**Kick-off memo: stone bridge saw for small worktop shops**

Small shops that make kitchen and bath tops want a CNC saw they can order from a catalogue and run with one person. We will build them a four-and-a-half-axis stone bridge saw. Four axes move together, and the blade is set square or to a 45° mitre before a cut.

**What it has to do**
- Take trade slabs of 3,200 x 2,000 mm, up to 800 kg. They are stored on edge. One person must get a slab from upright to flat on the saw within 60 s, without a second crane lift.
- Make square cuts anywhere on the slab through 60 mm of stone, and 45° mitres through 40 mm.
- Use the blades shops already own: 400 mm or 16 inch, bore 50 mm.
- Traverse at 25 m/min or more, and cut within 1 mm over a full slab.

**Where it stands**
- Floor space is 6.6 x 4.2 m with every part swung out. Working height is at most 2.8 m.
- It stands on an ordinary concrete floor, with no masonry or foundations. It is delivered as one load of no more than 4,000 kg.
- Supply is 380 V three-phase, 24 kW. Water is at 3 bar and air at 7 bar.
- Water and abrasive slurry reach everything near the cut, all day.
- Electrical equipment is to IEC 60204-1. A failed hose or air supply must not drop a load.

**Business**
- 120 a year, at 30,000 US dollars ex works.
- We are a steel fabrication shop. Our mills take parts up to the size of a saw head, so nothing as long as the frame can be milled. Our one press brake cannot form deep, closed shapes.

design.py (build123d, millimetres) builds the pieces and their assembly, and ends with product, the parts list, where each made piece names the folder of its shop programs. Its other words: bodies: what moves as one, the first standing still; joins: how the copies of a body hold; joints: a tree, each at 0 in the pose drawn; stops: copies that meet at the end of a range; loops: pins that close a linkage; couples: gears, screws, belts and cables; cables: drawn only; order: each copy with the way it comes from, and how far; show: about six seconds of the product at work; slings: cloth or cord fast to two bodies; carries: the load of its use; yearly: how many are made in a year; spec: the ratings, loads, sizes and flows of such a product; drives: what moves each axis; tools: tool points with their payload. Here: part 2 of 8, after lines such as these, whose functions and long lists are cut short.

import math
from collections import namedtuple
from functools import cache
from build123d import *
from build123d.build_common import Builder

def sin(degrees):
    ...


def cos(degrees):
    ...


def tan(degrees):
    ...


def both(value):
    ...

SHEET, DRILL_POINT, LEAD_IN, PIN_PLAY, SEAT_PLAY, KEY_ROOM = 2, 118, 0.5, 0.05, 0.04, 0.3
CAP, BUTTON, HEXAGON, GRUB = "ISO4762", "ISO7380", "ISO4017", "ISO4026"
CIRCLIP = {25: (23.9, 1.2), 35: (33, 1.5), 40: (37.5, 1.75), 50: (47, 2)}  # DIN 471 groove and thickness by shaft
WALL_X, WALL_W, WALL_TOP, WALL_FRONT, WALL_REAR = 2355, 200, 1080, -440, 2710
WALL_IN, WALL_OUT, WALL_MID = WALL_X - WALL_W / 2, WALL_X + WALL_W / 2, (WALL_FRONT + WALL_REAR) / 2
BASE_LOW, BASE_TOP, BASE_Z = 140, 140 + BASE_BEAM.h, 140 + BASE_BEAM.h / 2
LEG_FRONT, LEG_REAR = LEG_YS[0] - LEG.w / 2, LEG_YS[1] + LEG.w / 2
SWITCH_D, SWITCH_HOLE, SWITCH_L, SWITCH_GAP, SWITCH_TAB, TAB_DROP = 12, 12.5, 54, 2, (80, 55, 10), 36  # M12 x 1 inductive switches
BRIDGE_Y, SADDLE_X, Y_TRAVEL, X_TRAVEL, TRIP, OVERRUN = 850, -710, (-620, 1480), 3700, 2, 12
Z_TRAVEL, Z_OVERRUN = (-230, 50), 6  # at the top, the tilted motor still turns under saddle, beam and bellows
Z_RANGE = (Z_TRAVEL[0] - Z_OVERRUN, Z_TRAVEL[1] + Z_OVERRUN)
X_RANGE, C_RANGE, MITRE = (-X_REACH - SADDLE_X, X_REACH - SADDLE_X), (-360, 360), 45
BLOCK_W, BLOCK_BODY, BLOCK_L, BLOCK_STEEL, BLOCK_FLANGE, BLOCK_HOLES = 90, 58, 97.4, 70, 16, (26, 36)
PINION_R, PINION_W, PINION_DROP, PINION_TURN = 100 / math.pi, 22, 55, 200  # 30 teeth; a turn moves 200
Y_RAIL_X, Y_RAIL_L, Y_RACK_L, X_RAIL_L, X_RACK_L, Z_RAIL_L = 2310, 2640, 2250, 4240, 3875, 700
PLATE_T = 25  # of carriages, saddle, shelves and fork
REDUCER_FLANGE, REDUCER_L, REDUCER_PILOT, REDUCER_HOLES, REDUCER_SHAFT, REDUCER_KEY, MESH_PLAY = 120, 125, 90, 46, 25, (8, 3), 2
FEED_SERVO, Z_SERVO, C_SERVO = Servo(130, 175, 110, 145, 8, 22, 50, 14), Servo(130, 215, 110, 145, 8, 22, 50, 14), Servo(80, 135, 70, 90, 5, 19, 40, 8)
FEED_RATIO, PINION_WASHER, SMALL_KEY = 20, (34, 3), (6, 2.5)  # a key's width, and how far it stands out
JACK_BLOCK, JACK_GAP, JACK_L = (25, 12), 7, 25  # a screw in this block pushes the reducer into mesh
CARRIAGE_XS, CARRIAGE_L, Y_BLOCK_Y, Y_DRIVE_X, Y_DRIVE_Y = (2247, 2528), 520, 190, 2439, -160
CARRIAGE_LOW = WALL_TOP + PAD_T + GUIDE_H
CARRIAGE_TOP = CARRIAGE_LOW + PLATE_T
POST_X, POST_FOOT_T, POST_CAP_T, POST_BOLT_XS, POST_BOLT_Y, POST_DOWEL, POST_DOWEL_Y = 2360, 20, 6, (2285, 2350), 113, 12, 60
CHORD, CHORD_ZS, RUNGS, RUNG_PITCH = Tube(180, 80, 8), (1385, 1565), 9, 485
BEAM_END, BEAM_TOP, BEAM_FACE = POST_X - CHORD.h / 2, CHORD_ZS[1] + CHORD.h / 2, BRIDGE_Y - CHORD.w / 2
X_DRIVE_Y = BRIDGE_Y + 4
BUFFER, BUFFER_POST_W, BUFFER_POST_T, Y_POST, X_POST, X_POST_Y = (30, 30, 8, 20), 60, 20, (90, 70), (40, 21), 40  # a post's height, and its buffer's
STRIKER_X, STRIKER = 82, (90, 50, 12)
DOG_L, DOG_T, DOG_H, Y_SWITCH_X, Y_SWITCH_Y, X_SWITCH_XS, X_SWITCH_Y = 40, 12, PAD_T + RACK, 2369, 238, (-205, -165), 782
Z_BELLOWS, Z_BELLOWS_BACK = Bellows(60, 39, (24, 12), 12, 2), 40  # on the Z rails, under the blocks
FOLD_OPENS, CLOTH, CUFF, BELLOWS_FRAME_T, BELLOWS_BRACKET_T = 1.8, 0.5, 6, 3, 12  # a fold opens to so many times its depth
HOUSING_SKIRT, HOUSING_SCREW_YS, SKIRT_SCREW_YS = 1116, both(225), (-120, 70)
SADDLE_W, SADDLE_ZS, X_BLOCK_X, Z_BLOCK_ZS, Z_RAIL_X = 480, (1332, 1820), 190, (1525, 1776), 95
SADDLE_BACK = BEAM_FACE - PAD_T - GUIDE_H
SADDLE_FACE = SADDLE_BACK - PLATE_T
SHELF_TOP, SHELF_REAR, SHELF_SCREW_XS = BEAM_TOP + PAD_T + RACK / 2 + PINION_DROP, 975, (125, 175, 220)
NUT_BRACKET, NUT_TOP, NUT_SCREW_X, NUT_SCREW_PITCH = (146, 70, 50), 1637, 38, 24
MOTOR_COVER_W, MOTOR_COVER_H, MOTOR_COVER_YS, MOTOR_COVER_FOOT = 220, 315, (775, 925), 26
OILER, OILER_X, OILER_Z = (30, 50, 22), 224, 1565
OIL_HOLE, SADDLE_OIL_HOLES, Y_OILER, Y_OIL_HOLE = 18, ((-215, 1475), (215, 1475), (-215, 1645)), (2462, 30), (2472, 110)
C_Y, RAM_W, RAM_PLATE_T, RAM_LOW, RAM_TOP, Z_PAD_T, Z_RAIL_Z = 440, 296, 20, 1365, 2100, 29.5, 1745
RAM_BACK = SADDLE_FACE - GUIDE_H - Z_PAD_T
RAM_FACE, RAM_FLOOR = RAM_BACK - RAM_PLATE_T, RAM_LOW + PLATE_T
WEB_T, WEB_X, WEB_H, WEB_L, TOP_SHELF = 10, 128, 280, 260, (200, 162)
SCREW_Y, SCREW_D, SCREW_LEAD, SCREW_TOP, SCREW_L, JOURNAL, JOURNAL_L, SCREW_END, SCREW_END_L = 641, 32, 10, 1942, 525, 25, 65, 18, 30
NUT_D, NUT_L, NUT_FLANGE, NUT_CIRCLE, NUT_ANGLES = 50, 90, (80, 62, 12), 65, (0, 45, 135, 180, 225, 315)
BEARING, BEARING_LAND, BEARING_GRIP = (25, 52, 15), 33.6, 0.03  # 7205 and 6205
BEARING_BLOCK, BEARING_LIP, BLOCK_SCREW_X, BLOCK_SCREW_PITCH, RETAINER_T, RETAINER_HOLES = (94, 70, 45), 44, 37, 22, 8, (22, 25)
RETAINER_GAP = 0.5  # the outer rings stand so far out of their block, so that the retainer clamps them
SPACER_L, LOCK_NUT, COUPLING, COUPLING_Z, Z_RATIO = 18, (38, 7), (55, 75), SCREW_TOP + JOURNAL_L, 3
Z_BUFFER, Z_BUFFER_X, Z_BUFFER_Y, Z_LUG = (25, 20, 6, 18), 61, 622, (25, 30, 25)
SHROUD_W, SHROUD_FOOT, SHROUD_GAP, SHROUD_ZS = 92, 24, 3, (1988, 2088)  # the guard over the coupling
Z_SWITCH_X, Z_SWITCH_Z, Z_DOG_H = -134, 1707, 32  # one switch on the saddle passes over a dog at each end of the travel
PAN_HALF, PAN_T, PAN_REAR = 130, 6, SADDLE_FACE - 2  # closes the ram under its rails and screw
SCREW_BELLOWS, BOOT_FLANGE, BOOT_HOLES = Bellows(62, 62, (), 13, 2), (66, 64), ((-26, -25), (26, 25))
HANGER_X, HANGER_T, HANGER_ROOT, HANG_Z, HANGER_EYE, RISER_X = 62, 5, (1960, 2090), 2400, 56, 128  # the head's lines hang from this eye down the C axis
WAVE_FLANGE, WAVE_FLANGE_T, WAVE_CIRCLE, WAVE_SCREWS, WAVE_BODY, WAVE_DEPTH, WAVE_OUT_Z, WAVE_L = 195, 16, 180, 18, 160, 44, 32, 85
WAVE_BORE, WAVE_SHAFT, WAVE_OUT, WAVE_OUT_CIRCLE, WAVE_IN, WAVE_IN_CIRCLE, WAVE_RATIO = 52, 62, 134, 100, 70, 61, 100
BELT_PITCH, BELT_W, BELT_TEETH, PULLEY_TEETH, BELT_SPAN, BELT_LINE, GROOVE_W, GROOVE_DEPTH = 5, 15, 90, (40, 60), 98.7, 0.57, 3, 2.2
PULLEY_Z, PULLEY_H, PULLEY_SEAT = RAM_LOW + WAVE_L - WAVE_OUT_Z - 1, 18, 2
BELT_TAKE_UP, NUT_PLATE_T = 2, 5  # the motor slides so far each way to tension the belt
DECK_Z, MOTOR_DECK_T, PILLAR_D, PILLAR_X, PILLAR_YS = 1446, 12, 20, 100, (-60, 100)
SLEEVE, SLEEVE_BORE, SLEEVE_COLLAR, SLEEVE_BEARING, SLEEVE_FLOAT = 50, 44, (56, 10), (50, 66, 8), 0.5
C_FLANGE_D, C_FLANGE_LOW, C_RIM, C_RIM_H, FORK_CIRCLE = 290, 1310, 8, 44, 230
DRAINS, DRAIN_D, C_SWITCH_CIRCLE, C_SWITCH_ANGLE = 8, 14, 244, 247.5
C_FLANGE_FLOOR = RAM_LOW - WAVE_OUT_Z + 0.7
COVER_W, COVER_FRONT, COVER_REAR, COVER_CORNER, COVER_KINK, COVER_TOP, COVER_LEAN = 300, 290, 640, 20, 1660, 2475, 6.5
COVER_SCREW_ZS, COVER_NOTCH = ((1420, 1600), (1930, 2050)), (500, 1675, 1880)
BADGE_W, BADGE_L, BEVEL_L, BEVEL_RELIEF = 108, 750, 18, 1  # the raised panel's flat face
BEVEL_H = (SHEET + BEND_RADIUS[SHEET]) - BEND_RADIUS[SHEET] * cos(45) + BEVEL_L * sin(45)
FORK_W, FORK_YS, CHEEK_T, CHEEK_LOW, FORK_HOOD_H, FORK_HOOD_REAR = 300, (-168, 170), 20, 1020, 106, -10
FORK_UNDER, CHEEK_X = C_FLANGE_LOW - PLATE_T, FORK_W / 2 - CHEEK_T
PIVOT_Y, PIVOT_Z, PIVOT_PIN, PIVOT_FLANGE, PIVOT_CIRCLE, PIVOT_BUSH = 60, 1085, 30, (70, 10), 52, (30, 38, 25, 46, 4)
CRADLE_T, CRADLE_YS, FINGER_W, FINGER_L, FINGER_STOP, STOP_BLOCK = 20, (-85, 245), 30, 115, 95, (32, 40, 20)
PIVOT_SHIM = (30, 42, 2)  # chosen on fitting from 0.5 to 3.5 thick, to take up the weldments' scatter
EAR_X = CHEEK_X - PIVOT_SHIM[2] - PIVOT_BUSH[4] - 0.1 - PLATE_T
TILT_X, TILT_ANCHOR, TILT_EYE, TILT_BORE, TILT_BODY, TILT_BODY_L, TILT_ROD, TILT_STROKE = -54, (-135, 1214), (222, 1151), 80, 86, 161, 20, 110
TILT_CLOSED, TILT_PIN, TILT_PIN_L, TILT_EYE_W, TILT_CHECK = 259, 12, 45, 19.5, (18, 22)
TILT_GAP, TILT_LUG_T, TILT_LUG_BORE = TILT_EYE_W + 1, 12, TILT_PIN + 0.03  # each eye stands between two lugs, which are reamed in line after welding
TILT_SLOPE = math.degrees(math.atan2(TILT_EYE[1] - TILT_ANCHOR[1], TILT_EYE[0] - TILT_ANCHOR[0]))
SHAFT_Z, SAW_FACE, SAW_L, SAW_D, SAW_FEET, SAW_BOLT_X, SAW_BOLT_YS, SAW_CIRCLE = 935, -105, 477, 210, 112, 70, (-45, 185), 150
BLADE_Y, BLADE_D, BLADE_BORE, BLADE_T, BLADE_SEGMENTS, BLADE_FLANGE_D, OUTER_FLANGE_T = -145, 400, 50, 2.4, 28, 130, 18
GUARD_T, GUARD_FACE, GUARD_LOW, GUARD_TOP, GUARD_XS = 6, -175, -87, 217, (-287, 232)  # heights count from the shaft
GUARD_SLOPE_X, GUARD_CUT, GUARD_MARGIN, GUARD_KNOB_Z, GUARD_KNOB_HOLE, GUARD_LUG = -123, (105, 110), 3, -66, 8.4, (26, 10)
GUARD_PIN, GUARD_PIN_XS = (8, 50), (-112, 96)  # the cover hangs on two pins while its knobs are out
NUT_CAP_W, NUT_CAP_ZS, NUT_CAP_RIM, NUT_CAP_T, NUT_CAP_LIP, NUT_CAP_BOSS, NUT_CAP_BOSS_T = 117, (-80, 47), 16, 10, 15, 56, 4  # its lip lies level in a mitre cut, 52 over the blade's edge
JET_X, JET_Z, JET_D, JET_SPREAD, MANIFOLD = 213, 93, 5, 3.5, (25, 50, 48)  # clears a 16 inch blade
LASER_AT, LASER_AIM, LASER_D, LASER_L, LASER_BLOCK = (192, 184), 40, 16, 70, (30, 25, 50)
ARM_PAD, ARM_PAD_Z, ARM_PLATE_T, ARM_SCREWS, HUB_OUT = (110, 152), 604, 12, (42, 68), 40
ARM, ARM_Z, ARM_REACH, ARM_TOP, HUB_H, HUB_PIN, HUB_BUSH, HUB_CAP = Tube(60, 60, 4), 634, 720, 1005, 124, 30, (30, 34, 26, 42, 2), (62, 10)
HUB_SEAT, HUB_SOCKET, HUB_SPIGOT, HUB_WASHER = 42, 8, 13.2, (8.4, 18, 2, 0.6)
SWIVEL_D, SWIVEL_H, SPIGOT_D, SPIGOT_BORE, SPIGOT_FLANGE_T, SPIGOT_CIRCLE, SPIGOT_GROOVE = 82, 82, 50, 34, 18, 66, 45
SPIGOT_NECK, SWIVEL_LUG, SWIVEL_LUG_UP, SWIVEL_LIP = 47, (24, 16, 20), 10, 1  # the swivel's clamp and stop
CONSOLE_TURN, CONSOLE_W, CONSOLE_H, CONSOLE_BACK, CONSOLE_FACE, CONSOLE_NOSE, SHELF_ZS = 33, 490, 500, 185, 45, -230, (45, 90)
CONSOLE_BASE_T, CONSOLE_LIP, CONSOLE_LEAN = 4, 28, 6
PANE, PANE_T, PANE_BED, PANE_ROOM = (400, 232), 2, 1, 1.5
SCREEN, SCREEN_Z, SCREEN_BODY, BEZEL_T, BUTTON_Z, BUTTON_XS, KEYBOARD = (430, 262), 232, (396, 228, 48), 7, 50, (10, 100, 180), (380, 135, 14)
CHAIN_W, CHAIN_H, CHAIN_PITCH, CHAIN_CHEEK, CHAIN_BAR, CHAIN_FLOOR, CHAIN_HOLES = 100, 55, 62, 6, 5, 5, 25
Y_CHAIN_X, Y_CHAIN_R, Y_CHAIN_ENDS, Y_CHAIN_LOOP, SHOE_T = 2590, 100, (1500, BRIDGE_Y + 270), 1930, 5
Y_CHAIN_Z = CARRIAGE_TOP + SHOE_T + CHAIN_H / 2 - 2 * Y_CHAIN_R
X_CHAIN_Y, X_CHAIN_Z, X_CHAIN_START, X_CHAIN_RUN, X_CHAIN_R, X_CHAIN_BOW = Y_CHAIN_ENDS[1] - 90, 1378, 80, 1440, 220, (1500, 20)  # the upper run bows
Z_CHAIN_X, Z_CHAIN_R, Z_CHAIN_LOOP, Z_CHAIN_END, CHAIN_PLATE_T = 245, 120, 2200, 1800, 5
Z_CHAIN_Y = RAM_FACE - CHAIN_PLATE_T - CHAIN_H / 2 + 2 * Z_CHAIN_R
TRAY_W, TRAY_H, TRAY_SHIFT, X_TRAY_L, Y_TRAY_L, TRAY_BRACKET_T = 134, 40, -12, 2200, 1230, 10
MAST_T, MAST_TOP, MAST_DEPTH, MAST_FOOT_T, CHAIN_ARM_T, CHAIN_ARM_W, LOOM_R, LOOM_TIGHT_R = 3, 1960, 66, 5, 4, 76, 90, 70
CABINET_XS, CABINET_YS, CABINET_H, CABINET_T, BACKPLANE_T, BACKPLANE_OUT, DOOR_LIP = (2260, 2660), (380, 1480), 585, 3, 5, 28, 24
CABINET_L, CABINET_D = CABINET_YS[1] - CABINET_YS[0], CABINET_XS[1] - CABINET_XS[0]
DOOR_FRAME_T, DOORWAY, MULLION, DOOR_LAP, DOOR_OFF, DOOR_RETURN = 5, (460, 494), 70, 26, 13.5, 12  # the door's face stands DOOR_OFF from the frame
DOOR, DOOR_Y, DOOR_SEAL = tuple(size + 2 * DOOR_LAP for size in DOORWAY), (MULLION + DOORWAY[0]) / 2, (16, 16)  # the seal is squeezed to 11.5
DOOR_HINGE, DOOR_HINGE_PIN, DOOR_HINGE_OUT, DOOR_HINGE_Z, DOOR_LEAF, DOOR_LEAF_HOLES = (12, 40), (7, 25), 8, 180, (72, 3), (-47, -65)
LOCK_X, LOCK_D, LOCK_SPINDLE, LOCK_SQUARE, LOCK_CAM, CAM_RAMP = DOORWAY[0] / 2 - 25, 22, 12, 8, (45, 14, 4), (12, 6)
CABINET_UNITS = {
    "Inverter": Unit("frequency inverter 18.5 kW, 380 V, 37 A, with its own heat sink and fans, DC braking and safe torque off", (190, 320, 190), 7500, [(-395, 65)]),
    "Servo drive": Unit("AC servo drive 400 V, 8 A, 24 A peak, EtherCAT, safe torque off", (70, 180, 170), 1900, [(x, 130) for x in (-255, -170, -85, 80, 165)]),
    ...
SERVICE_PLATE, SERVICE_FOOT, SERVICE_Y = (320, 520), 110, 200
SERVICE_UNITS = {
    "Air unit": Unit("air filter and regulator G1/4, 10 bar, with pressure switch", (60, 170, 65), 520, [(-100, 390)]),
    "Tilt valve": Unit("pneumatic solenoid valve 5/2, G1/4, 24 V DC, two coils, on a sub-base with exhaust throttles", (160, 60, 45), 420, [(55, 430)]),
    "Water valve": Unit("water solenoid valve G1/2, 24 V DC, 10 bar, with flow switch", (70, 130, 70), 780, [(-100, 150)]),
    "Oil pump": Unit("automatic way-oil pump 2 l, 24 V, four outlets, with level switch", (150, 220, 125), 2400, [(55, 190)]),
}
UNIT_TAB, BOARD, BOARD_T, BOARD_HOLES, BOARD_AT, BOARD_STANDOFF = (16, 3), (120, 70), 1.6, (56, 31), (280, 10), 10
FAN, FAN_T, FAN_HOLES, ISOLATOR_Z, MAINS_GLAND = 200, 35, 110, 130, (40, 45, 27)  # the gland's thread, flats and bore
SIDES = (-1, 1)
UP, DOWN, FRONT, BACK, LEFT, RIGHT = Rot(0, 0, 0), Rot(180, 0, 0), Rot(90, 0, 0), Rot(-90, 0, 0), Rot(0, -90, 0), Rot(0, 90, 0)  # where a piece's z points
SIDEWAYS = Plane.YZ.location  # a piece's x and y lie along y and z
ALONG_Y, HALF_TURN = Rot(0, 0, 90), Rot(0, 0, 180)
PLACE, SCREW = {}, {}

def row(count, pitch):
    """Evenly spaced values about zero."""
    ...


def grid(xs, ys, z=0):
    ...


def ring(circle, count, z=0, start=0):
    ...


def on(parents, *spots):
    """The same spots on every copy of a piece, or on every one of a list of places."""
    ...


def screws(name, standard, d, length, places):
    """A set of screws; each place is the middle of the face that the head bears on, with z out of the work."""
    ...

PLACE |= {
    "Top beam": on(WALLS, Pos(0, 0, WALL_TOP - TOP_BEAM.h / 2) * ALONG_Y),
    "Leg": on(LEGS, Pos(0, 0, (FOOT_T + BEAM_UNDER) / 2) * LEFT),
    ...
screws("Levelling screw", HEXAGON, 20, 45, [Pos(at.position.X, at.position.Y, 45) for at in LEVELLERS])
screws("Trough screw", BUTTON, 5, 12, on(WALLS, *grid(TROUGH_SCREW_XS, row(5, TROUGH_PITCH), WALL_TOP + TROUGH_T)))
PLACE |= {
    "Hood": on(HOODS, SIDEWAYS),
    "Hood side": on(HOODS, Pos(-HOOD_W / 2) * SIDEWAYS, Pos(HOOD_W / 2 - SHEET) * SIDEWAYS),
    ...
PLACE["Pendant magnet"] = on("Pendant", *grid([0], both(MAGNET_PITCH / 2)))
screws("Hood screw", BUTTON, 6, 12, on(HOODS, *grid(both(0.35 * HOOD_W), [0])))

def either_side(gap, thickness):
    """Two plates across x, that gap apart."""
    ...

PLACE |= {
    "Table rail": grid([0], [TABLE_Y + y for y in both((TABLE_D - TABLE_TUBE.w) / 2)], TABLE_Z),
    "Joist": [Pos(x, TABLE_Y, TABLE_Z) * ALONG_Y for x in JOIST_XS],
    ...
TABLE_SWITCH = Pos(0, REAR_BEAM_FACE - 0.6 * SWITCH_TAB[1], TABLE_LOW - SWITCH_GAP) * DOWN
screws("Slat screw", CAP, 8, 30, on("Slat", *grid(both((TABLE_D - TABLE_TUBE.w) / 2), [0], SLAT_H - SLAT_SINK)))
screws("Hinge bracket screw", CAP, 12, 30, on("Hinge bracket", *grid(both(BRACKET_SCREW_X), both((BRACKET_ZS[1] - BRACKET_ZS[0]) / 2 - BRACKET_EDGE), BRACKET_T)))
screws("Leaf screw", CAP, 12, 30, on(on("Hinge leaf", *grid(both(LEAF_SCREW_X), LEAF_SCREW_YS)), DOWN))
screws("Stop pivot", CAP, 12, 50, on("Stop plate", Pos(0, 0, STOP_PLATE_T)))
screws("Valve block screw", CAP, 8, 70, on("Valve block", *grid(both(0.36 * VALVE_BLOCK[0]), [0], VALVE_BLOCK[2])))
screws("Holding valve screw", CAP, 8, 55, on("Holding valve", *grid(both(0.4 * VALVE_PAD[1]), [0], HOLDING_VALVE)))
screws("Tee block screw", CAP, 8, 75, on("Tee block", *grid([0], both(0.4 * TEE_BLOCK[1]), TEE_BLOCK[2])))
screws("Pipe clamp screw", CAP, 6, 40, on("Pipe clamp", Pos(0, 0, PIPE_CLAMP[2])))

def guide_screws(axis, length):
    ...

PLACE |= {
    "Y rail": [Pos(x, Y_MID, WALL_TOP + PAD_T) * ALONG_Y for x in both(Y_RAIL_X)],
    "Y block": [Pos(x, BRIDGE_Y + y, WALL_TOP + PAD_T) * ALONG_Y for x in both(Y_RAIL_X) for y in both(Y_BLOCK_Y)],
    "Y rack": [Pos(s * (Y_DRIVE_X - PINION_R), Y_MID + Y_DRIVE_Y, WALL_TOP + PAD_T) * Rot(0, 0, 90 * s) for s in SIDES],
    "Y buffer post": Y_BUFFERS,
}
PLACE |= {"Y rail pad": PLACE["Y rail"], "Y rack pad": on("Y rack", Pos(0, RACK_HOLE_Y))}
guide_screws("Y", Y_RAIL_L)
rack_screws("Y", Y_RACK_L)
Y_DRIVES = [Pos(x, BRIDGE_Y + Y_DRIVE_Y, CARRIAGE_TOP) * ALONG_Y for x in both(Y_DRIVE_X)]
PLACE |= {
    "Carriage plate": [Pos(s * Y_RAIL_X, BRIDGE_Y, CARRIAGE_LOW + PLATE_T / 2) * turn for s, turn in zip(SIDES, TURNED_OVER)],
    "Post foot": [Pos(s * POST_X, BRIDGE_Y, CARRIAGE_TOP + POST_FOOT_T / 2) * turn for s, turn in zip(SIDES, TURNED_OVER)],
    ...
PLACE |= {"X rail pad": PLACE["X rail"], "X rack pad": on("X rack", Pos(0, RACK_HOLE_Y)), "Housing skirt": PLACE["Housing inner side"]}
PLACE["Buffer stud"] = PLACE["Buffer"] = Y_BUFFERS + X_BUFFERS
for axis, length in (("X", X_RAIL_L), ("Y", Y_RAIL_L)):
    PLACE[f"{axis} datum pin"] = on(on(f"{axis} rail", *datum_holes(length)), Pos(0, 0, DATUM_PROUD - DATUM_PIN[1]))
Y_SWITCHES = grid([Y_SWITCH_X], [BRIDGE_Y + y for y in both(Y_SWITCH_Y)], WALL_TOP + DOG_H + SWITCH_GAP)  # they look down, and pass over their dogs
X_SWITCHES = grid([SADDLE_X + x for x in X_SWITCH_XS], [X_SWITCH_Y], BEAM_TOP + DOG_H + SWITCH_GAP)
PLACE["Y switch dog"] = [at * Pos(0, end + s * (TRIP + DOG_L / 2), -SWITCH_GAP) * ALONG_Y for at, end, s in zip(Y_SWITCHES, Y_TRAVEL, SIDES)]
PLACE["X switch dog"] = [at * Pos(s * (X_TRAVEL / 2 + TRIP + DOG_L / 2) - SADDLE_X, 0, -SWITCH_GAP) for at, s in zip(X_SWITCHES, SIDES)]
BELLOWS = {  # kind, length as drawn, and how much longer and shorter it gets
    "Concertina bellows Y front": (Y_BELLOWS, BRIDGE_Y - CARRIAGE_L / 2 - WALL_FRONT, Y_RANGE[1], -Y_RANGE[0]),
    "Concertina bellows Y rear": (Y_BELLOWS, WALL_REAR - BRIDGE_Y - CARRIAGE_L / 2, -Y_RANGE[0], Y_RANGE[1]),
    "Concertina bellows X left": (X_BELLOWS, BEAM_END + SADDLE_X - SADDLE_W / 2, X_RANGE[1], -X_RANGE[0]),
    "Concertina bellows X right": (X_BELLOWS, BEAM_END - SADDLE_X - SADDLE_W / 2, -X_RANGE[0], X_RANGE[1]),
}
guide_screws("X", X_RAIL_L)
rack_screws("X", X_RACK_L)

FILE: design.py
screws("Post bolt", CAP, 16, 40, [Pos(s * x, BRIDGE_Y + y, CARRIAGE_TOP + POST_FOOT_T) for s in SIDES for x in POST_BOLT_XS for y in both(POST_BOLT_Y)])
screws("Bellows screw", BUTTON, 5, 12, [at * Pos(x, kind.holes[1], z) * look for name, (kind, length, *_) in BELLOWS.items() for at in PLACE[name]
                                        for z, look in ((BELLOWS_FRAME_T, UP), (length - BELLOWS_FRAME_T, DOWN)) for x in both(kind.holes[0])])
screws("Housing screw", BUTTON, 5, 12, [Pos(s * (x + out * SHEET), BRIDGE_Y + y, CARRIAGE_LOW + PLATE_T / 2) * Rot(0, 90 * s * out, 0)
                                        for s in SIDES for x, out in zip(CARRIAGE_XS, SIDES) for y in HOUSING_SCREW_YS])
screws("Skirt screw", BUTTON, 5, 12, [Pos(s * (CARRIAGE_XS[0] - SHEET), BRIDGE_Y + y, CARRIAGE_LOW + PLATE_T / 2) * Rot(0, -90 * s, 0) for s in SIDES for y in SKIRT_SCREW_YS])

# ---- saddle
SADDLE = Pos(SADDLE_X)
X_DRIVE = SADDLE * Pos(0, X_DRIVE_Y, SHELF_TOP) * ALONG_Y
PLACE |= {
    "Saddle plate": [SADDLE * Pos(0, SADDLE_BACK, SADDLE_ZS[0]) * FRONT],
    "Drive shelf": [SADDLE * Pos(0, SADDLE_BACK, SHELF_TOP - PLATE_T)],
    "Striker": [SADDLE * Pos(s * (STRIKER_X - STRIKER[2] / 2), BRIDGE_Y + X_POST_Y, SHELF_TOP - PLATE_T) * SIDEWAYS for s in SIDES],
    "Motor cover": [SADDLE * Pos(0, sum(MOTOR_COVER_YS) / 2, SHELF_TOP) * Rot(0, 0, turn) * FRONT for turn in (0, 180)],
    "Motor cover front": [SADDLE * Pos(0, MOTOR_COVER_YS[0], SHELF_TOP) * FRONT],
    "Nut bracket": [SADDLE * Pos(0, SCREW_Y, NUT_TOP)],
    "Ball nut": [SADDLE * Pos(0, SCREW_Y, NUT_TOP)],
    "Z block": [SADDLE * Pos(x, RAM_BACK + Z_PAD_T, z) * BACK * ALONG_Y for x in both(Z_RAIL_X) for z in Z_BLOCK_ZS],
    "Oil distributor": [*[SADDLE * Pos(x, SADDLE_FACE, OILER_Z) * FRONT for x in both(OILER_X)], *[Pos(x, BRIDGE_Y + Y_OILER[1], CARRIAGE_LOW) * DOWN for x in both(Y_OILER[0])]],
}
screws("Shelf screw", CAP, 10, 45, [SADDLE * Pos(s * x, SADDLE_FACE, SHELF_TOP - PLATE_T / 2) * FRONT for s in SIDES for x in SHELF_SCREW_XS])
screws("Nut bracket screw", CAP, 10, 40, [SADDLE * Pos(x, SADDLE_BACK, NUT_TOP - NUT_BRACKET[2] / 2 + z) * BACK for x in both(NUT_SCREW_X) for z in both(NUT_SCREW_PITCH / 2)])
screws("Nut screw", CAP, 8, 30, on("Ball nut", *[Pos(NUT_CIRCLE / 2 * cos(a), NUT_CIRCLE / 2 * sin(a), NUT_FLANGE[2]) for a in NUT_ANGLES]))
screws("Motor cover screw", BUTTON, 5, 12, on([SADDLE], *grid(both((MOTOR_COVER_W + MOTOR_COVER_FOOT) / 2 + 2), (MOTOR_COVER_YS[0] + 20, MOTOR_COVER_YS[1] - 20), SHELF_TOP + SHEET)))
screws("Oiler screw", CAP, 5, 30, on("Oil distributor", *grid([0], both(0.3 * OILER[1]), OILER[2])))

# ---- ram
C_AXIS, Z_SCREW = SADDLE * Pos(0, C_Y), SADDLE * Pos(0, SCREW_Y)
Z_CLOCK = Rot(0, 0, -45)  # of the motor's plugs and the keys
Z_DRIVE = Z_SCREW * Pos(0, 0, RAM_TOP + PLATE_T) * Z_CLOCK
WAVE, C_MOTOR = C_AXIS * Pos(0, 0, RAM_LOW) * DOWN, C_AXIS * Pos(0, BELT_SPAN, DECK_Z + MOTOR_DECK_T)
THRUST_TOP, SCREW_LOW = SCREW_TOP + 2 * BEARING[2], SCREW_TOP - SCREW_L
Z_BUFFERS = [SADDLE * Pos(Z_BUFFER_X, Z_BUFFER_Y, NUT_TOP - Z_RANGE[0] + Z_BUFFER[1]) * DOWN, SADDLE * Pos(Z_BUFFER_X, Z_BUFFER_Y, NUT_TOP - NUT_BRACKET[2] - Z_RANGE[1] - Z_BUFFER[1])]
RAM_COVER = SADDLE * Pos(0, COVER_FRONT, COVER_KINK)
Z_SWITCH = SADDLE * Pos(Z_SWITCH_X, RAM_BACK + Z_DOG_H + SWITCH_GAP, Z_SWITCH_Z) * BACK
C_FLAG = C_AXIS * ring(C_SWITCH_CIRCLE, 1, C_FLANGE_FLOOR, C_SWITCH_ANGLE)[0]
C_SWITCH = C_FLAG * Pos(0, 0, 8 + SWITCH_GAP)
FOOT_TOP = SCREW_LOW - BEARING[2] / 2 + PLATE_T / 2
Z_COVERS = {
    "Concertina bellows Z": (Z_BELLOWS, Z_BLOCK_ZS[0] - BLOCK_L / 2 - RAM_LOW, -Z_RANGE[0], Z_RANGE[1]),
    "Screw bellows": (SCREW_BELLOWS, NUT_TOP + NUT_FLANGE[2] - NUT_L - FOOT_TOP, -Z_RANGE[0], Z_RANGE[1]),
}
BOOT_L = NUT_TOP - NUT_BRACKET[2] - FOOT_TOP
SLEEVE_CLIP_ZS = (DECK_Z + MOTOR_DECK_T - SLEEVE_BEARING[2] - SLEEVE_FLOAT - CIRCLIP[SLEEVE][1], DECK_Z + MOTOR_DECK_T + SLEEVE_FLOAT)
PLACE |= {
    "Ram plate": [SADDLE * Pos(0, RAM_BACK, RAM_FLOOR) * FRONT],
    "Ram floor": [C_AXIS * Pos(0, 0, RAM_LOW)],
    "Ram web": [SADDLE * Pos(x, RAM_FACE, RAM_FLOOR) * SIDEWAYS for x in both(WEB_X)],
    "Ram shelf": [Z_SCREW * Pos(0, 0, RAM_TOP)],
    "Z rail": [SADDLE * Pos(x, RAM_BACK + Z_PAD_T, Z_RAIL_Z) * BACK * ALONG_Y for x in both(Z_RAIL_X)],
    "Z buffer lug": [Pos(at.position) * Pos(0, 0, s * Z_LUG[2] / 2) for at, s in zip(Z_BUFFERS, (1, -1))],
    "Z buffer stud": Z_BUFFERS,
    "Z buffer": Z_BUFFERS,
    "Z switch dog": [Z_SWITCH * Pos(0, end + s * (TRIP + DOG_L / 2), -SWITCH_GAP) * ALONG_Y for end, s in zip(Z_TRAVEL, SIDES)],
    "Ram pan": [SADDLE * Pos(0, RAM_BACK, RAM_LOW - PAN_T)],
    "Concertina bellows Z": [SADDLE * Pos(x, RAM_BACK + Z_PAD_T + Z_BELLOWS_BACK, RAM_LOW) * HALF_TURN for x in both(Z_RAIL_X)],
    "Screw bellows": [Z_SCREW * Pos(0, 0, FOOT_TOP)],
    "Cable hanger": [SADDLE * Pos(HANGER_X, RAM_FACE, HANG_Z) * SIDEWAYS],
    "Hanger grommet": [C_AXIS * Pos(HANGER_X + HANGER_T, 0, HANG_Z) * RIGHT],
    "Ball screw": [Z_SCREW * Pos(0, 0, SCREW_TOP) * Z_CLOCK],
    "Thrust block": [Z_SCREW * Pos(0, 0, THRUST_TOP - RETAINER_GAP)],
    "Thrust outer ring": on([Z_SCREW], Pos(0, 0, SCREW_TOP), Pos(0, 0, SCREW_TOP + BEARING[2])),
    "Bearing retainer": [Z_SCREW * Pos(0, 0, THRUST_TOP)],
    "Bearing spacer": [Z_SCREW * Pos(0, 0, THRUST_TOP)],
    "Screw lock nut": [Z_SCREW * Pos(0, 0, THRUST_TOP + SPACER_L)],
    "Foot block": [Z_SCREW * Pos(0, 0, SCREW_LOW - BEARING[2] / 2)],
    "Foot outer ring": [Z_SCREW * Pos(0, 0, SCREW_LOW - BEARING[2])],
    "Screw circlip": [Z_SCREW * Pos(0, 0, SCREW_LOW - BEARING[2] - CIRCLIP[JOURNAL][1])],
    "Coupling": [Z_SCREW * Pos(0, 0, COUPLING_Z) * Z_CLOCK],
    "Coupling guard": [SADDLE * Pos(0, RAM_BACK, SHROUD_ZS[0])],
    "Wave reducer": [WAVE],
    "Wave reducer output": [WAVE],
    "Wave reducer input": [WAVE],
    "Large pulley": [C_AXIS * Pos(0, 0, PULLEY_Z)],
    "Small pulley": [C_AXIS * Pos(0, BELT_SPAN, PULLEY_Z + PULLEY_H / 2 - PULLEY_SEAT)],
    "Toothed belt": [C_AXIS * Pos(0, BELT_SPAN, PULLEY_Z + PULLEY_H / 2 - PULLEY_SEAT) * Rot(0, 0, -90)],
    "Deck pillar": on([C_AXIS], *grid(both(PILLAR_X), PILLAR_YS, RAM_FLOOR)),
    "Motor deck": [C_AXIS * Pos(0, 0, DECK_Z)],
    "Motor nut plate": [C_MOTOR * Pos(0, 0, -MOTOR_DECK_T - NUT_PLATE_T)],
    "C servo": [C_MOTOR],
    "C servo shaft": [C_MOTOR],
    "Sleeve outer ring": [C_AXIS * Pos(0, 0, DECK_Z + MOTOR_DECK_T - SLEEVE_BEARING[2])],
    "Sleeve circlip": [C_AXIS * Pos(0, 0, z) for z in SLEEVE_CLIP_ZS],
    "Cable sleeve": [C_AXIS * Pos(0, 0, C_FLANGE_LOW)],
    "C flange": [C_AXIS * Pos(0, 0, C_FLANGE_LOW)],
    "Lower ram cover": [RAM_COVER],
    "Upper ram cover": [RAM_COVER],
    "Ram cover lid": [RAM_COVER * Pos(0, (COVER_TOP - SHEET - COVER_KINK) * tan(COVER_LEAN), COVER_TOP - SHEET - COVER_KINK)],
    "Raised panel": [RAM_COVER * Rot(-COVER_LEAN, 0, 0) * Pos(0, -BEVEL_H, BADGE_L / 2 + BEVEL_L + 2) * BACK],
}
PLACE |= {"Z rail pad": PLACE["Z rail"], "Thrust inner ring": PLACE["Thrust outer ring"], "Foot inner ring": PLACE["Foot outer ring"], "Sleeve inner ring": PLACE["Sleeve outer ring"]}
guide_screws("Z", Z_RAIL_L)
screws("Thrust block screw", CAP, 10, 35, [SADDLE * Pos(x, RAM_FACE, THRUST_TOP - BEARING_BLOCK[2] / 2 + z) * FRONT for x in both(BLOCK_SCREW_X) for z in both(BLOCK_SCREW_PITCH / 2)])
screws("Foot block screw", CAP, 10, 25, [SADDLE * Pos(x, RAM_FACE + 11, SCREW_LOW - BEARING[2] / 2) * FRONT for x in both(BLOCK_SCREW_X)])
screws("Coupling guard screw", BUTTON, 5, 12, on(on("Coupling guard", *grid(both(SHROUD_W / 2 + 0.6 * SHROUD_FOOT), [SHEET], (SHROUD_ZS[1] - SHROUD_ZS[0]) / 2)), BACK))
screws("Retainer screw", CAP, 6, 20, on("Bearing retainer", *grid(*map(both, RETAINER_HOLES), RETAINER_T)))
screws("Wave flange screw", CAP, 6, 30, on([WAVE], *ring(WAVE_CIRCLE, WAVE_SCREWS, WAVE_FLANGE_T)))
screws("Wave output screw", CAP, 8, 25, on([WAVE], *ring(WAVE_OUT_CIRCLE, 12, WAVE_OUT_Z + 14)))
screws("Pulley screw", CAP, 4, 20, on("Large pulley", *ring(WAVE_IN_CIRCLE, 6, PULLEY_H - PULLEY_SEAT)))
screws("Deck screw", CAP, 8, 80, on("Deck pillar", Pos(0, 0, DECK_Z + MOTOR_DECK_T - RAM_FLOOR)))
screws("C servo screw", CAP, 5, 25, on([C_MOTOR], *ring(C_SERVO.circle, 4, C_SERVO.flange_t, 45)))
screws("Pulley set screw", GRUB, 5, 10, on("Small pulley", Pos(0, C_SERVO.shaft / 2 + 10, BELT_W / 2 + 6.5) * BACK))
screws("Coupling set screw", GRUB, 6, 16, on("Coupling", Pos(0, SCREW_END / 2 + 16, 12) * BACK, Pos(0, REDUCER_SHAFT / 2 + 16, COUPLING[1] - 12) * BACK))
screws("Ram cover screw", BUTTON, 6, 12, [SADDLE * Pos(s * COVER_W / 2, RAM_BACK - RAM_PLATE_T / 2, z) * Rot(0, 90 * s, 0) for s in SIDES for zs in COVER_SCREW_ZS for z in zs])
screws("Z bellows screw", BUTTON, 5, 8, [at * Pos(x, Z_BELLOWS.holes[1], z) * look for z, look in ((BELLOWS_FRAME_T, UP), (Z_COVERS["Concertina bellows Z"][1] - BELLOWS_FRAME_T, DOWN))
                                         for at in PLACE["Concertina bellows Z"] for x in both(Z_BELLOWS.holes[0])])
screws("Screw bellows screw", BUTTON, 4, 10, on("Screw bellows", *[Pos(*hole, z) * look for z, look in ((BELLOWS_FRAME_T, UP), (BOOT_L - BELLOWS_FRAME_T, DOWN)) for hole in BOOT_HOLES]))
screws("C flag screw", CAP, 8, 10, [C_FLAG])

# ---- the four reducer drives: left and right Y, X, and Z
FEED_DRIVES = [*Y_DRIVES, X_DRIVE]
# The feed reducers have hexagon heads, which a spanner reaches from the side, over the rack, to set the mesh on the machine.
for drive, stands, servo, head_kind in (("Feed", FEED_DRIVES, FEED_SERVO, HEXAGON), ("Z", [Z_DRIVE], Z_SERVO, CAP)):
    PLACE |= {f"{drive} {part}": stands for part in ("reducer", "reducer output", "reducer input")}
    PLACE |= {f"{drive} {part}": on(stands, Pos(0, 0, REDUCER_L)) for part in ("servo", "servo shaft")}
    screws(f"{drive} reducer screw", head_kind, 10, 40, on(on(stands, *grid(both(REDUCER_HOLES), both(REDUCER_HOLES), -PLATE_T)), DOWN))
    screws(f"{drive} servo screw", CAP, servo.screw, 30, on(f"{drive} servo", *ring(servo.circle, 4, servo.flange_t, 45)))
PLACE |= {"Y pinion": Y_DRIVES, "X pinion": [X_DRIVE], "Pinion washer": on(FEED_DRIVES, Pos(0, 0, -PINION_DROP - PINION_W / 2) * DOWN)}
screws("Pinion screw", BUTTON, 8, 20, on("Pinion washer", Pos(0, 0, PINION_WASHER[1])))
JACKS = [Pos(at.position) * Pos(0, 0, JACK_BLOCK[0] / 2) * look * Pos(0, 0, REDUCER_FLANGE / 2) for at, look in zip(FEED_DRIVES, (LEFT, RIGHT, BACK))]
PLACE["Jack block"] = on(JACKS, Pos(0, 0, JACK_GAP))
screws("Jack screw", GRUB, 8, JACK_L, on(JACKS, Pos(0, 0, JACK_L)))

# ---- head; on the spindle, z points out of the motor and y up
PIVOT = C_AXIS * Pos(0, PIVOT_Y, PIVOT_Z)
SPINDLE_FACE = C_AXIS * Pos(0, SAW_FACE, SHAFT_Z) * FRONT
GUARD = SPINDLE_FACE * Pos(0, 0, GUARD_T)
BLADE_SEAT = SAW_FACE - BLADE_Y - BLADE_T / 2
CRADLE_LOW = SHAFT_Z + SAW_FEET
TILT_PINS = [C_AXIS * Pos(TILT_X, y, z) for y, z in (TILT_ANCHOR, TILT_EYE)]
FINGERS = [PIVOT * Rot(angle, 0, 0) * Pos(0, 0, FINGER_STOP) for angle in (0, MITRE)]
TILT_STOPS = [at * Pos(EAR_X + PLATE_T / 2, y) * look for at, y, look in zip(FINGERS, both(FINGER_W / 2)[::-1], (BACK, FRONT))]
TILT_SWITCHES = on(FINGERS, Pos(EAR_X + PLATE_T + 2) * RIGHT)
GUARD_KNOBS = on([GUARD], *grid((GUARD_XS[0] + GUARD_MARGIN + SHEET + GUARD_LUG[0] / 2, GUARD_XS[1] - GUARD_MARGIN - SHEET - GUARD_LUG[0] / 2), [GUARD_KNOB_Z]))
LASER = GUARD * Pos(*LASER_AT) * Rot(0, 0, LASER_AIM)
LASER_OUT = SAW_FACE - GUARD_T - BLADE_Y
GUARD_PINS = grid(GUARD_PIN_XS, [GUARD_TOP - GUARD_MARGIN - SHEET - GUARD_PIN[0] / 2 - 0.2])
PLACE |= {
    "Fork top": [C_AXIS * Pos(0, 0, FORK_UNDER)],
    "Cheek": on([PIVOT], Pos(-FORK_W / 2) * SIDEWAYS, Pos(CHEEK_X) * SIDEWAYS),
    "Anchor lug": on([TILT_PINS[0] * HALF_TURN], *either_side(TILT_GAP, TILT_LUG_T)),
    "Stop block": on(TILT_STOPS, Pos(0, 0, 15)),
    "Stop nut": on(TILT_STOPS, Pos(0, 0, 15 + STOP_BLOCK[2])),
    "Fork hood": [C_AXIS * Pos(0, 0, C_FLANGE_LOW - FORK_HOOD_H)],
    "Pivot pin": [PIVOT * Pos(s * FORK_W / 2) * Rot(0, 90 * s, 0) for s in SIDES],
    "Pivot bush": [PIVOT * Pos(s * (EAR_X + PLATE_T)) * Rot(0, 90 * s, 0) for s in SIDES],
    "Pivot shim": [PIVOT * Pos(s * (CHEEK_X - PIVOT_SHIM[2])) * Rot(0, 90 * s, 0) for s in SIDES],
    "Cradle plate": [C_AXIS * Pos(0, 0, CRADLE_LOW)],
    "Cradle ear": on([PIVOT], *either_side(2 * EAR_X, PLATE_T)),
    "Tilt lever": on([TILT_PINS[1] * HALF_TURN], *either_side(TILT_GAP, TILT_LUG_T)),
    "Tilt barrel": [TILT_PINS[0] * Rot(TILT_SLOPE - 90, 0, 0)],
    "Tilt rod": [TILT_PINS[1] * Rot(TILT_SLOPE - 90, 0, 0)],
    "Tilt pin": on(TILT_PINS, Pos(TILT_PIN_L - TILT_GAP / 2 - TILT_LUG_T) * LEFT),
    "Saw motor": [SPINDLE_FACE],
    "Saw shaft": [SPINDLE_FACE],
    "Inner flange": [SPINDLE_FACE * Pos(0, 0, BLADE_SEAT)],
    "Blade": [SPINDLE_FACE * Pos(0, 0, BLADE_SEAT)],
    "Outer flange": [SPINDLE_FACE * Pos(0, 0, BLADE_SEAT + BLADE_T)],
    "Blade nut": [SPINDLE_FACE * Pos(0, 0, BLADE_SEAT + BLADE_T + OUTER_FLANGE_T)],
    "Guard plate": [SPINDLE_FACE],
    "Guard rim": [GUARD],
    "Guard face": [C_AXIS * Pos(0, GUARD_FACE, SHAFT_Z) * BACK * HALF_TURN],
    "Guard lug": GUARD_KNOBS,
    "Star knob": on(GUARD_KNOBS, Pos(0, 0, -GUARD_T) * DOWN),
    "Nut cap rim": [C_AXIS * Pos(0, GUARD_FACE, SHAFT_Z) * FRONT],
    "Nut cap face": [C_AXIS * Pos(0, GUARD_FACE - NUT_CAP_T - SHEET, SHAFT_Z) * BACK * HALF_TURN],
    "Nut cap boss": [C_AXIS * Pos(0, GUARD_FACE - NUT_CAP_T - SHEET, SHAFT_Z) * FRONT],
    "Guard pin": on([SPINDLE_FACE], *GUARD_PINS),
    "Water manifold": [GUARD * Pos(JET_X, JET_Z)],
    "Hose elbow": [SPINDLE_FACE * Pos(JET_X, JET_Z, GUARD_T) * DOWN * HALF_TURN],
    "Laser holder": [LASER],
    "Line laser": [LASER * Pos(0, -LASER_L / 2, LASER_OUT) * BACK],
    "Inductive switch": [TABLE_SWITCH, *Y_SWITCHES, *X_SWITCHES, *TILT_SWITCHES, Z_SWITCH, C_SWITCH],
    "Switch nut": [TABLE_SWITCH * Pos(0, 0, TAB_DROP - SWITCH_GAP),
                   *[Pos(at.position.X, at.position.Y, top) for switches, top in ((Y_SWITCHES, CARRIAGE_TOP), (X_SWITCHES, SHELF_TOP)) for at in switches],
                   *on(FINGERS, Pos(FORK_W / 2) * RIGHT), SADDLE * Pos(Z_SWITCH_X, SADDLE_FACE, Z_SWITCH_Z) * FRONT, C_FLAG * Pos(0, 0, RAM_LOW - C_FLANGE_FLOOR) * DOWN],
    "Front switch nut": [TABLE_SWITCH * Pos(0, 0, TAB_DROP - SWITCH_GAP - SWITCH_TAB[2]) * DOWN],
}
PLACE["Knob stud"] = PLACE["Star knob"]
PLACE["Tilt nut"] = on("Tilt pin", DOWN)  # it seats on the pin's shoulder, and leaves the lugs free
screws("Fork screw", CAP, 10, 35, on(on([C_AXIS], *ring(FORK_CIRCLE, 8, FORK_UNDER + 11)), DOWN))
screws("Pivot screw", CAP, 6, 25, on("Pivot pin", *ring(PIVOT_CIRCLE, 4, PIVOT_FLANGE[1], 45)))
screws("Stop screw", HEXAGON, 12, 50, on(TILT_STOPS, Pos(0, 0, 50)))

screws("Fork hood screw", BUTTON, 5, 12, [C_AXIS * Pos(s * (FORK_W / 2 + SHEET), y, z) * Rot(0, 90 * s, 0) for s in SIDES
                                         for y, z in ((FORK_YS[0] + 35, FORK_UNDER - 25), (FORK_HOOD_REAR - 20, FORK_UNDER - 55))])
screws("Saw motor screw", CAP, 12, 40, on("Cradle plate", *grid(both(SAW_BOLT_X), SAW_BOLT_YS, CRADLE_T)))
screws("Guard screw", CAP, 8, 20, on([GUARD], *ring(SAW_CIRCLE, 4, 0, 45)))
screws("Nut cap screw", BUTTON, 5, 8, on(on("Nut cap rim", *grid(both((NUT_CAP_W - NUT_CAP_RIM) / 2), [NUT_CAP_ZS[0] + 14], -SHEET), Pos(0, NUT_CAP_ZS[1] - NUT_CAP_RIM / 2, -SHEET)), DOWN))
screws("Manifold screw", CAP, 5, 16, on(on("Water manifold", *grid(both(6), [-30], -GUARD_T)), DOWN))
screws("Laser holder screw", CAP, 5, 16, on(on([LASER], *grid(both(8), [0], -GUARD_T)), DOWN))
screws("Laser set screw", GRUB, 5, 8, [LASER * Pos(0, 0, LASER_OUT + LASER_D / 2 + 8)])

# ---- console; on the console, the operator stands toward -y
ARM_SEAT = Pos(WALL_X, LEG_FRONT, ARM_PAD_Z) * FRONT
HUB = Pos(WALL_X, LEG_FRONT - 2 * ARM_PLATE_T - HUB_OUT, ARM_PAD_Z)
HUB_SPAN = HUB_H / 2 + HUB_BUSH[4]
ELBOW = HUB * Pos(ARM_REACH - ARM.w / 2, 0, ARM_Z + ARM.h / 2 - ARM_PAD_Z)
SWIVEL = HUB * Pos(ARM_REACH, 0, ARM_TOP - ARM_PAD_Z)
CONSOLE = SWIVEL * Pos(0, 0, SWIVEL_H + SPIGOT_FLANGE_T) * Rot(0, 0, CONSOLE_TURN)
CONSOLE_PANEL = CONSOLE * Pos(0, CONSOLE_FACE, SHELF_ZS[1]) * Rot(90 - CONSOLE_LEAN, 0, 0)
CONSOLE_SHELF = CONSOLE * Pos(0, (CONSOLE_FACE + CONSOLE_NOSE) / 2, sum(SHELF_ZS) / 2) * Rot(math.degrees(math.atan2(SHELF_ZS[1] - SHELF_ZS[0], CONSOLE_FACE - CONSOLE_NOSE)), 0, 0)
BUTTONS = dict(zip(("Start button", "Emergency stop", "Mode selector"), on([CONSOLE_PANEL], *grid(BUTTON_XS, [BUTTON_Z]))))
PLACE |= {
    "Arm pad": [ARM_SEAT],
    "Arm bracket": [ARM_SEAT * Pos(0, 0, ARM_PLATE_T)],
    "Bracket ear": on([HUB], Pos(0, 0, -HUB_SPAN - ARM_PLATE_T), Pos(0, 0, HUB_SPAN + 0.2)),
    "Hub tube": [HUB * LEFT],
    "Hub plate": on([HUB], Pos(0, 0, -HUB_H / 2), Pos(0, 0, HUB_H / 2 - ARM_PLATE_T)),
    "Hub bush": on([HUB], Pos(0, 0, -HUB_H / 2) * DOWN, Pos(0, 0, HUB_H / 2)),
    "Hub pin": [HUB * Pos(0, 0, -HUB_SPAN - ARM_PLATE_T) * DOWN],
    "Hub cap": [HUB * Pos(0, 0, HUB_SPAN + HUB_SPIGOT)],
    "Hub washer": [HUB * Pos(0, 0, HUB_SPAN + HUB_SPIGOT + HUB_CAP[1])],
    "Arm tube": [HUB * Pos(ARM_REACH / 2, 0, ARM_Z - ARM_PAD_Z)],
    "Elbow back": [ELBOW * FRONT],
    "Elbow side": on([ELBOW], Pos(0, ARM.wall - ARM.w / 2) * FRONT, Pos(0, ARM.w / 2) * FRONT),
    "Arm upright": [HUB * Pos(ARM_REACH, 0, (ARM_Z + ARM.h / 2 + ARM_TOP) / 2 - ARM_PAD_Z) * LEFT],
    "Swivel sleeve": [SWIVEL],
    "Swivel spigot": [CONSOLE * DOWN],
    "Console base": [CONSOLE * SIDEWAYS],
    "Console shell": [CONSOLE * SIDEWAYS],
    "Console side": on([CONSOLE], Pos(-CONSOLE_W / 2) * SIDEWAYS, Pos(CONSOLE_W / 2 - SHEET) * SIDEWAYS),
    "Panel PC": [CONSOLE_PANEL * Pos(0, SCREEN_Z)],
    "Panel gasket": [CONSOLE_PANEL * Pos(0, SCREEN_Z, BEZEL_T - PANE_T - PANE_BED)],
    "Panel glass": [CONSOLE_PANEL * Pos(0, SCREEN_Z, BEZEL_T - PANE_T)],
    "Keyboard": [CONSOLE_SHELF],
    **{name: [at] for name, at in BUTTONS.items()},
    **{f"{name} contacts": [at * Pos(0, 0, -SHEET) * DOWN] for name, at in BUTTONS.items()},
}
screws("Arm bracket screw", CAP, 8, 20, on("Arm bracket", *grid(*map(both, ARM_SCREWS), ARM_PLATE_T)))
screws("Hub screw", BUTTON, 8, 30, on("Hub washer", Pos(0, 0, HUB_WASHER[2] + HUB_WASHER[3] / 2)))
screws("Swivel stop screw", CAP, 8, 12, [CONSOLE * Pos(0, SWIVEL_LIP - SWIVEL_D / 2, -SPIGOT_FLANGE_T / 2) * FRONT])
PLACE["Swivel knob"] = PLACE["Swivel knob stud"] = [SWIVEL * Pos(0, SPIGOT_NECK / 2 + 20, SWIVEL_H - SPIGOT_GROOVE) * BACK]
PLACE["Swivel lug"] = [SWIVEL * Pos(0, 0, SWIVEL_H + SWIVEL_LUG_UP - SWIVEL_LUG[2])]
screws("Spigot screw", CAP, 6, 16, on([CONSOLE], *ring(SPIGOT_CIRCLE, 4, CONSOLE_BASE_T, 45)))
screws("Console screw", BUTTON, 4, 8, on([CONSOLE], *grid(both(0.4 * CONSOLE_W), [CONSOLE_BACK - 0.65 * CONSOLE_LIP], CONSOLE_H),
                                        *[Pos(x, CONSOLE_NOSE, 0.65 * CONSOLE_LIP) * FRONT for x in both(0.4 * CONSOLE_W)]))
screws("Panel screw", BUTTON, 4, 6, on(on("Panel PC", *grid(both(SCREEN[0] / 2 - 7), both(SCREEN[1] / 2 - 30), -SHEET)), DOWN))
screws("Keyboard screw", BUTTON, 4, 8, on(on("Keyboard", *grid(both(0.4 * KEYBOARD[0]), [0], -SHEET)), DOWN))

# ---- the loom's line from the cabinet to the ram: x runs along it, z across the chains
Run = namedtuple("Run", "length")
Turn = namedtuple("Turn", "radius angle roll", defaults=(90, 0))  # roll 0 turns toward y, 90 toward z


def length_of(step):
    return step.length if isinstance(step, Run) else step.radius * math.radians(step.angle)


def after(start, steps, distance=math.inf):
    """Where the steps lead from a place, or where they have got to after that distance."""
    for step in steps:
        part = min(1, max(0, distance / length_of(step)))
        distance -= length_of(step)
        if isinstance(step, Run):
            start = start * Pos(part * step.length)
        else:
            start = start * Rot(step.roll, 0, 0) * Pos(0, step.radius) * Rot(0, 0, part * step.angle) * Pos(0, -step.radius) * Rot(-step.roll, 0, 0)
    return start


X_CREST = X_CHAIN_START - X_CHAIN_RUN + (X_CHAIN_BOW[0] - X_CHAIN_R) * sin(X_CHAIN_BOW[1])
CHAINS = {
    "Cable drag chain Y": [Run(Y_CHAIN_LOOP - Y_CHAIN_ENDS[0]), Turn(Y_CHAIN_R, 180), Run(Y_CHAIN_LOOP - Y_CHAIN_ENDS[1])],
    "Cable drag chain X": [Run(X_CHAIN_RUN), Turn(X_CHAIN_R, 180 - X_CHAIN_BOW[1]), Turn(*X_CHAIN_BOW), Run(SADDLE_X + Z_CHAIN_X - LOOM_R - X_CREST)],
    "Cable drag chain Z": [Run(Z_CHAIN_LOOP - MAST_TOP + CHAIN_PITCH), Turn(Z_CHAIN_R, 180), Run(Z_CHAIN_LOOP - Z_CHAIN_END)],
}
PLACE |= {
    "Cable drag chain Y": [Pos(Y_CHAIN_X, Y_CHAIN_ENDS[0], Y_CHAIN_Z) * SIDEWAYS],
    "Cable drag chain X": [Pos(X_CHAIN_START, X_CHAIN_Y, X_CHAIN_Z) * BACK * HALF_TURN],
    "Cable drag chain Z": [SADDLE * Pos(Z_CHAIN_X, Z_CHAIN_Y, MAST_TOP - CHAIN_PITCH) * RIGHT * HALF_TURN],
}
CHAIN_FLOORS = dict(zip(CHAINS, ((-1, 1), (-1, 1), (1, 1))))  # the side of the loop on which each end link is screwed down


def chain_seats(name):
    """The bolt holes under the floors of a chain's two end links."""
    links = (Pos(CHAIN_PITCH / 2), after(UP, CHAINS[name]) * Pos(-CHAIN_PITCH / 2))
    return [link * Pos(0, side * CHAIN_H / 2, z) * Rot(-90 * side, 0, 0) for link, side in zip(links, CHAIN_FLOORS[name]) for z in both(CHAIN_HOLES)]


X_TRAY_Z, Y_TRAY_Z = (z - CHAIN_H / 2 - SHEET for z in (X_CHAIN_Z, Y_CHAIN_Z))
MAST = SADDLE * Pos(Z_CHAIN_X, Z_CHAIN_Y - CHAIN_H / 2, SHELF_TOP)
CHAIN_ARM = SADDLE * Pos(Z_CHAIN_X - LOOM_R - CHAIN_PITCH / 2, SHELF_REAR, SHELF_TOP)
PLACE |= {
    "Y tray": [Pos(Y_CHAIN_X, Y_CHAIN_ENDS[0] + Y_TRAY_L / 2 - 5, Y_TRAY_Z) * ALONG_Y],
    "Y tray bracket": [Pos(WALL_OUT, Y_CHAIN_ENDS[0] + Y_TRAY_L / 2 + y, Y_TRAY_Z) * FRONT for y in row(3, 500)],
    "X tray": [Pos(x, X_CHAIN_Y + TRAY_SHIFT, X_TRAY_Z) for x in both(X_TRAY_L / 2)],
    "X tray bracket": [Pos(x, BEAM_FACE + CHORD.w, X_TRAY_Z) * SIDEWAYS for x in row(6, 800)],
    "Chain shoe": [Pos(Y_CHAIN_X, Y_CHAIN_ENDS[1], CARRIAGE_TOP)],
    "Chain arm": [CHAIN_ARM * SIDEWAYS],
    "Mast": [MAST * Pos(0, 0, MAST_FOOT_T)],
    "Mast foot": [MAST],
    "Chain plate": [SADDLE * Pos(Z_CHAIN_X, RAM_FACE, Z_CHAIN_END + CHAIN_PITCH / 2) * FRONT],
}
CHAIN_SEATS = [PLACE[name][0] * seat for name in CHAINS for seat in chain_seats(name)]
screws("Chain screw", BUTTON, 6, 16, on(CHAIN_SEATS, Pos(0, 0, -CHAIN_FLOOR) * DOWN))
PLACE["Chain nut"] = [seat * Pos(0, 0, (SHEET, SHOE_T, SHEET, CHAIN_ARM_T, MAST_T, CHAIN_PLATE_T)[n // 2]) for n, seat in enumerate(CHAIN_SEATS)]
screws("Chain shoe screw", BUTTON, 8, 20, on("Chain shoe", Pos(-135, -90, SHOE_T), Pos(-85, -35, SHOE_T)))
screws("Mast screw", BUTTON, 8, 16, [*on([MAST], *grid([-78], (10, 60), MAST_FOOT_T), Pos(-22, 45, MAST_FOOT_T)), *on([CHAIN_ARM], *grid(both(22), [-28], CHAIN_ARM_T))])
screws("Chain plate screw", CAP, 8, 20, on("Chain plate", *grid([WEB_X + 2 - Z_CHAIN_X], both(22), CHAIN_PLATE_T)))

# ---- cabinet and services; on their plates x runs along the wall and z points outward
CABINET = Pos(CABINET_XS[0], sum(CABINET_YS) / 2, BASE_TOP)
BACKPLANE = CABINET * Pos(BACKPLANE_OUT, 0, CABINET_H / 2) * SIDEWAYS
CABINET_ENDS = [CABINET * Pos(CABINET_D / 2, y, CABINET_H / 2) * look for y, look in zip(both(CABINET_L / 2), (FRONT, BACK * HALF_TURN))]
SERVICES = Pos(CABINET_XS[0] + BACKPLANE_OUT, SERVICE_Y, BASE_TOP) * SIDEWAYS
ISOLATOR = CABINET_ENDS[0] * Pos(140, ISOLATOR_Z)
VENTS = [CABINET_ENDS[0] * Pos(60, -155), CABINET_ENDS[1] * Pos(-60, 155)]  # in low at the inverter, out high
MAINS_IN = CABINET * Pos(CABINET_D - 60, 55 - CABINET_L / 2) * DOWN
CONSOLE_OUT = CABINET_ENDS[0] * Pos(WALL_X + 170 - CABINET_XS[0] - CABINET_D / 2, ARM_Z - BASE_TOP - CABINET_H / 2)
PACK_OUT = CABINET_ENDS[1] * Pos(-65, -70)
FRAME_EARTH = Pos(WALL_OUT, CABINET_YS[0] - 40, BASE_Z) * SIDEWAYS * HALF_TURN
DOOR_FRAME = CABINET * Pos(CABINET_D, 0, CABINET_H / 2)
DOORS = [DOOR_FRAME * Plane((DOOR_FRAME_T + DOOR_OFF, s * DOOR_Y, 0), x_dir=(0, -s, 0), z_dir=(-1, 0, 0)).location for s in SIDES]  # x toward the lock, z inward
DOOR_HINGES = [DOOR_FRAME * Pos(DOOR_FRAME_T + DOOR_OFF / 2, s * (DOOR_Y + DOOR[0] / 2 + DOOR_HINGE_OUT), z) for s in SIDES for z in both(DOOR_HINGE_Z)]
LOCKS = on(DOORS, Pos(LOCK_X))
UNITS = CABINET_UNITS | SERVICE_UNITS


def unit_holes(name):
    """A heavy unit hangs on four screws, a light one on two."""
    (width, height, _), heavy = UNITS[name].size, UNITS[name].grams > 2000
    return grid(both(width / 2 - 15) if heavy else [0], both((height + UNIT_TAB[0]) / 2), UNIT_TAB[1])
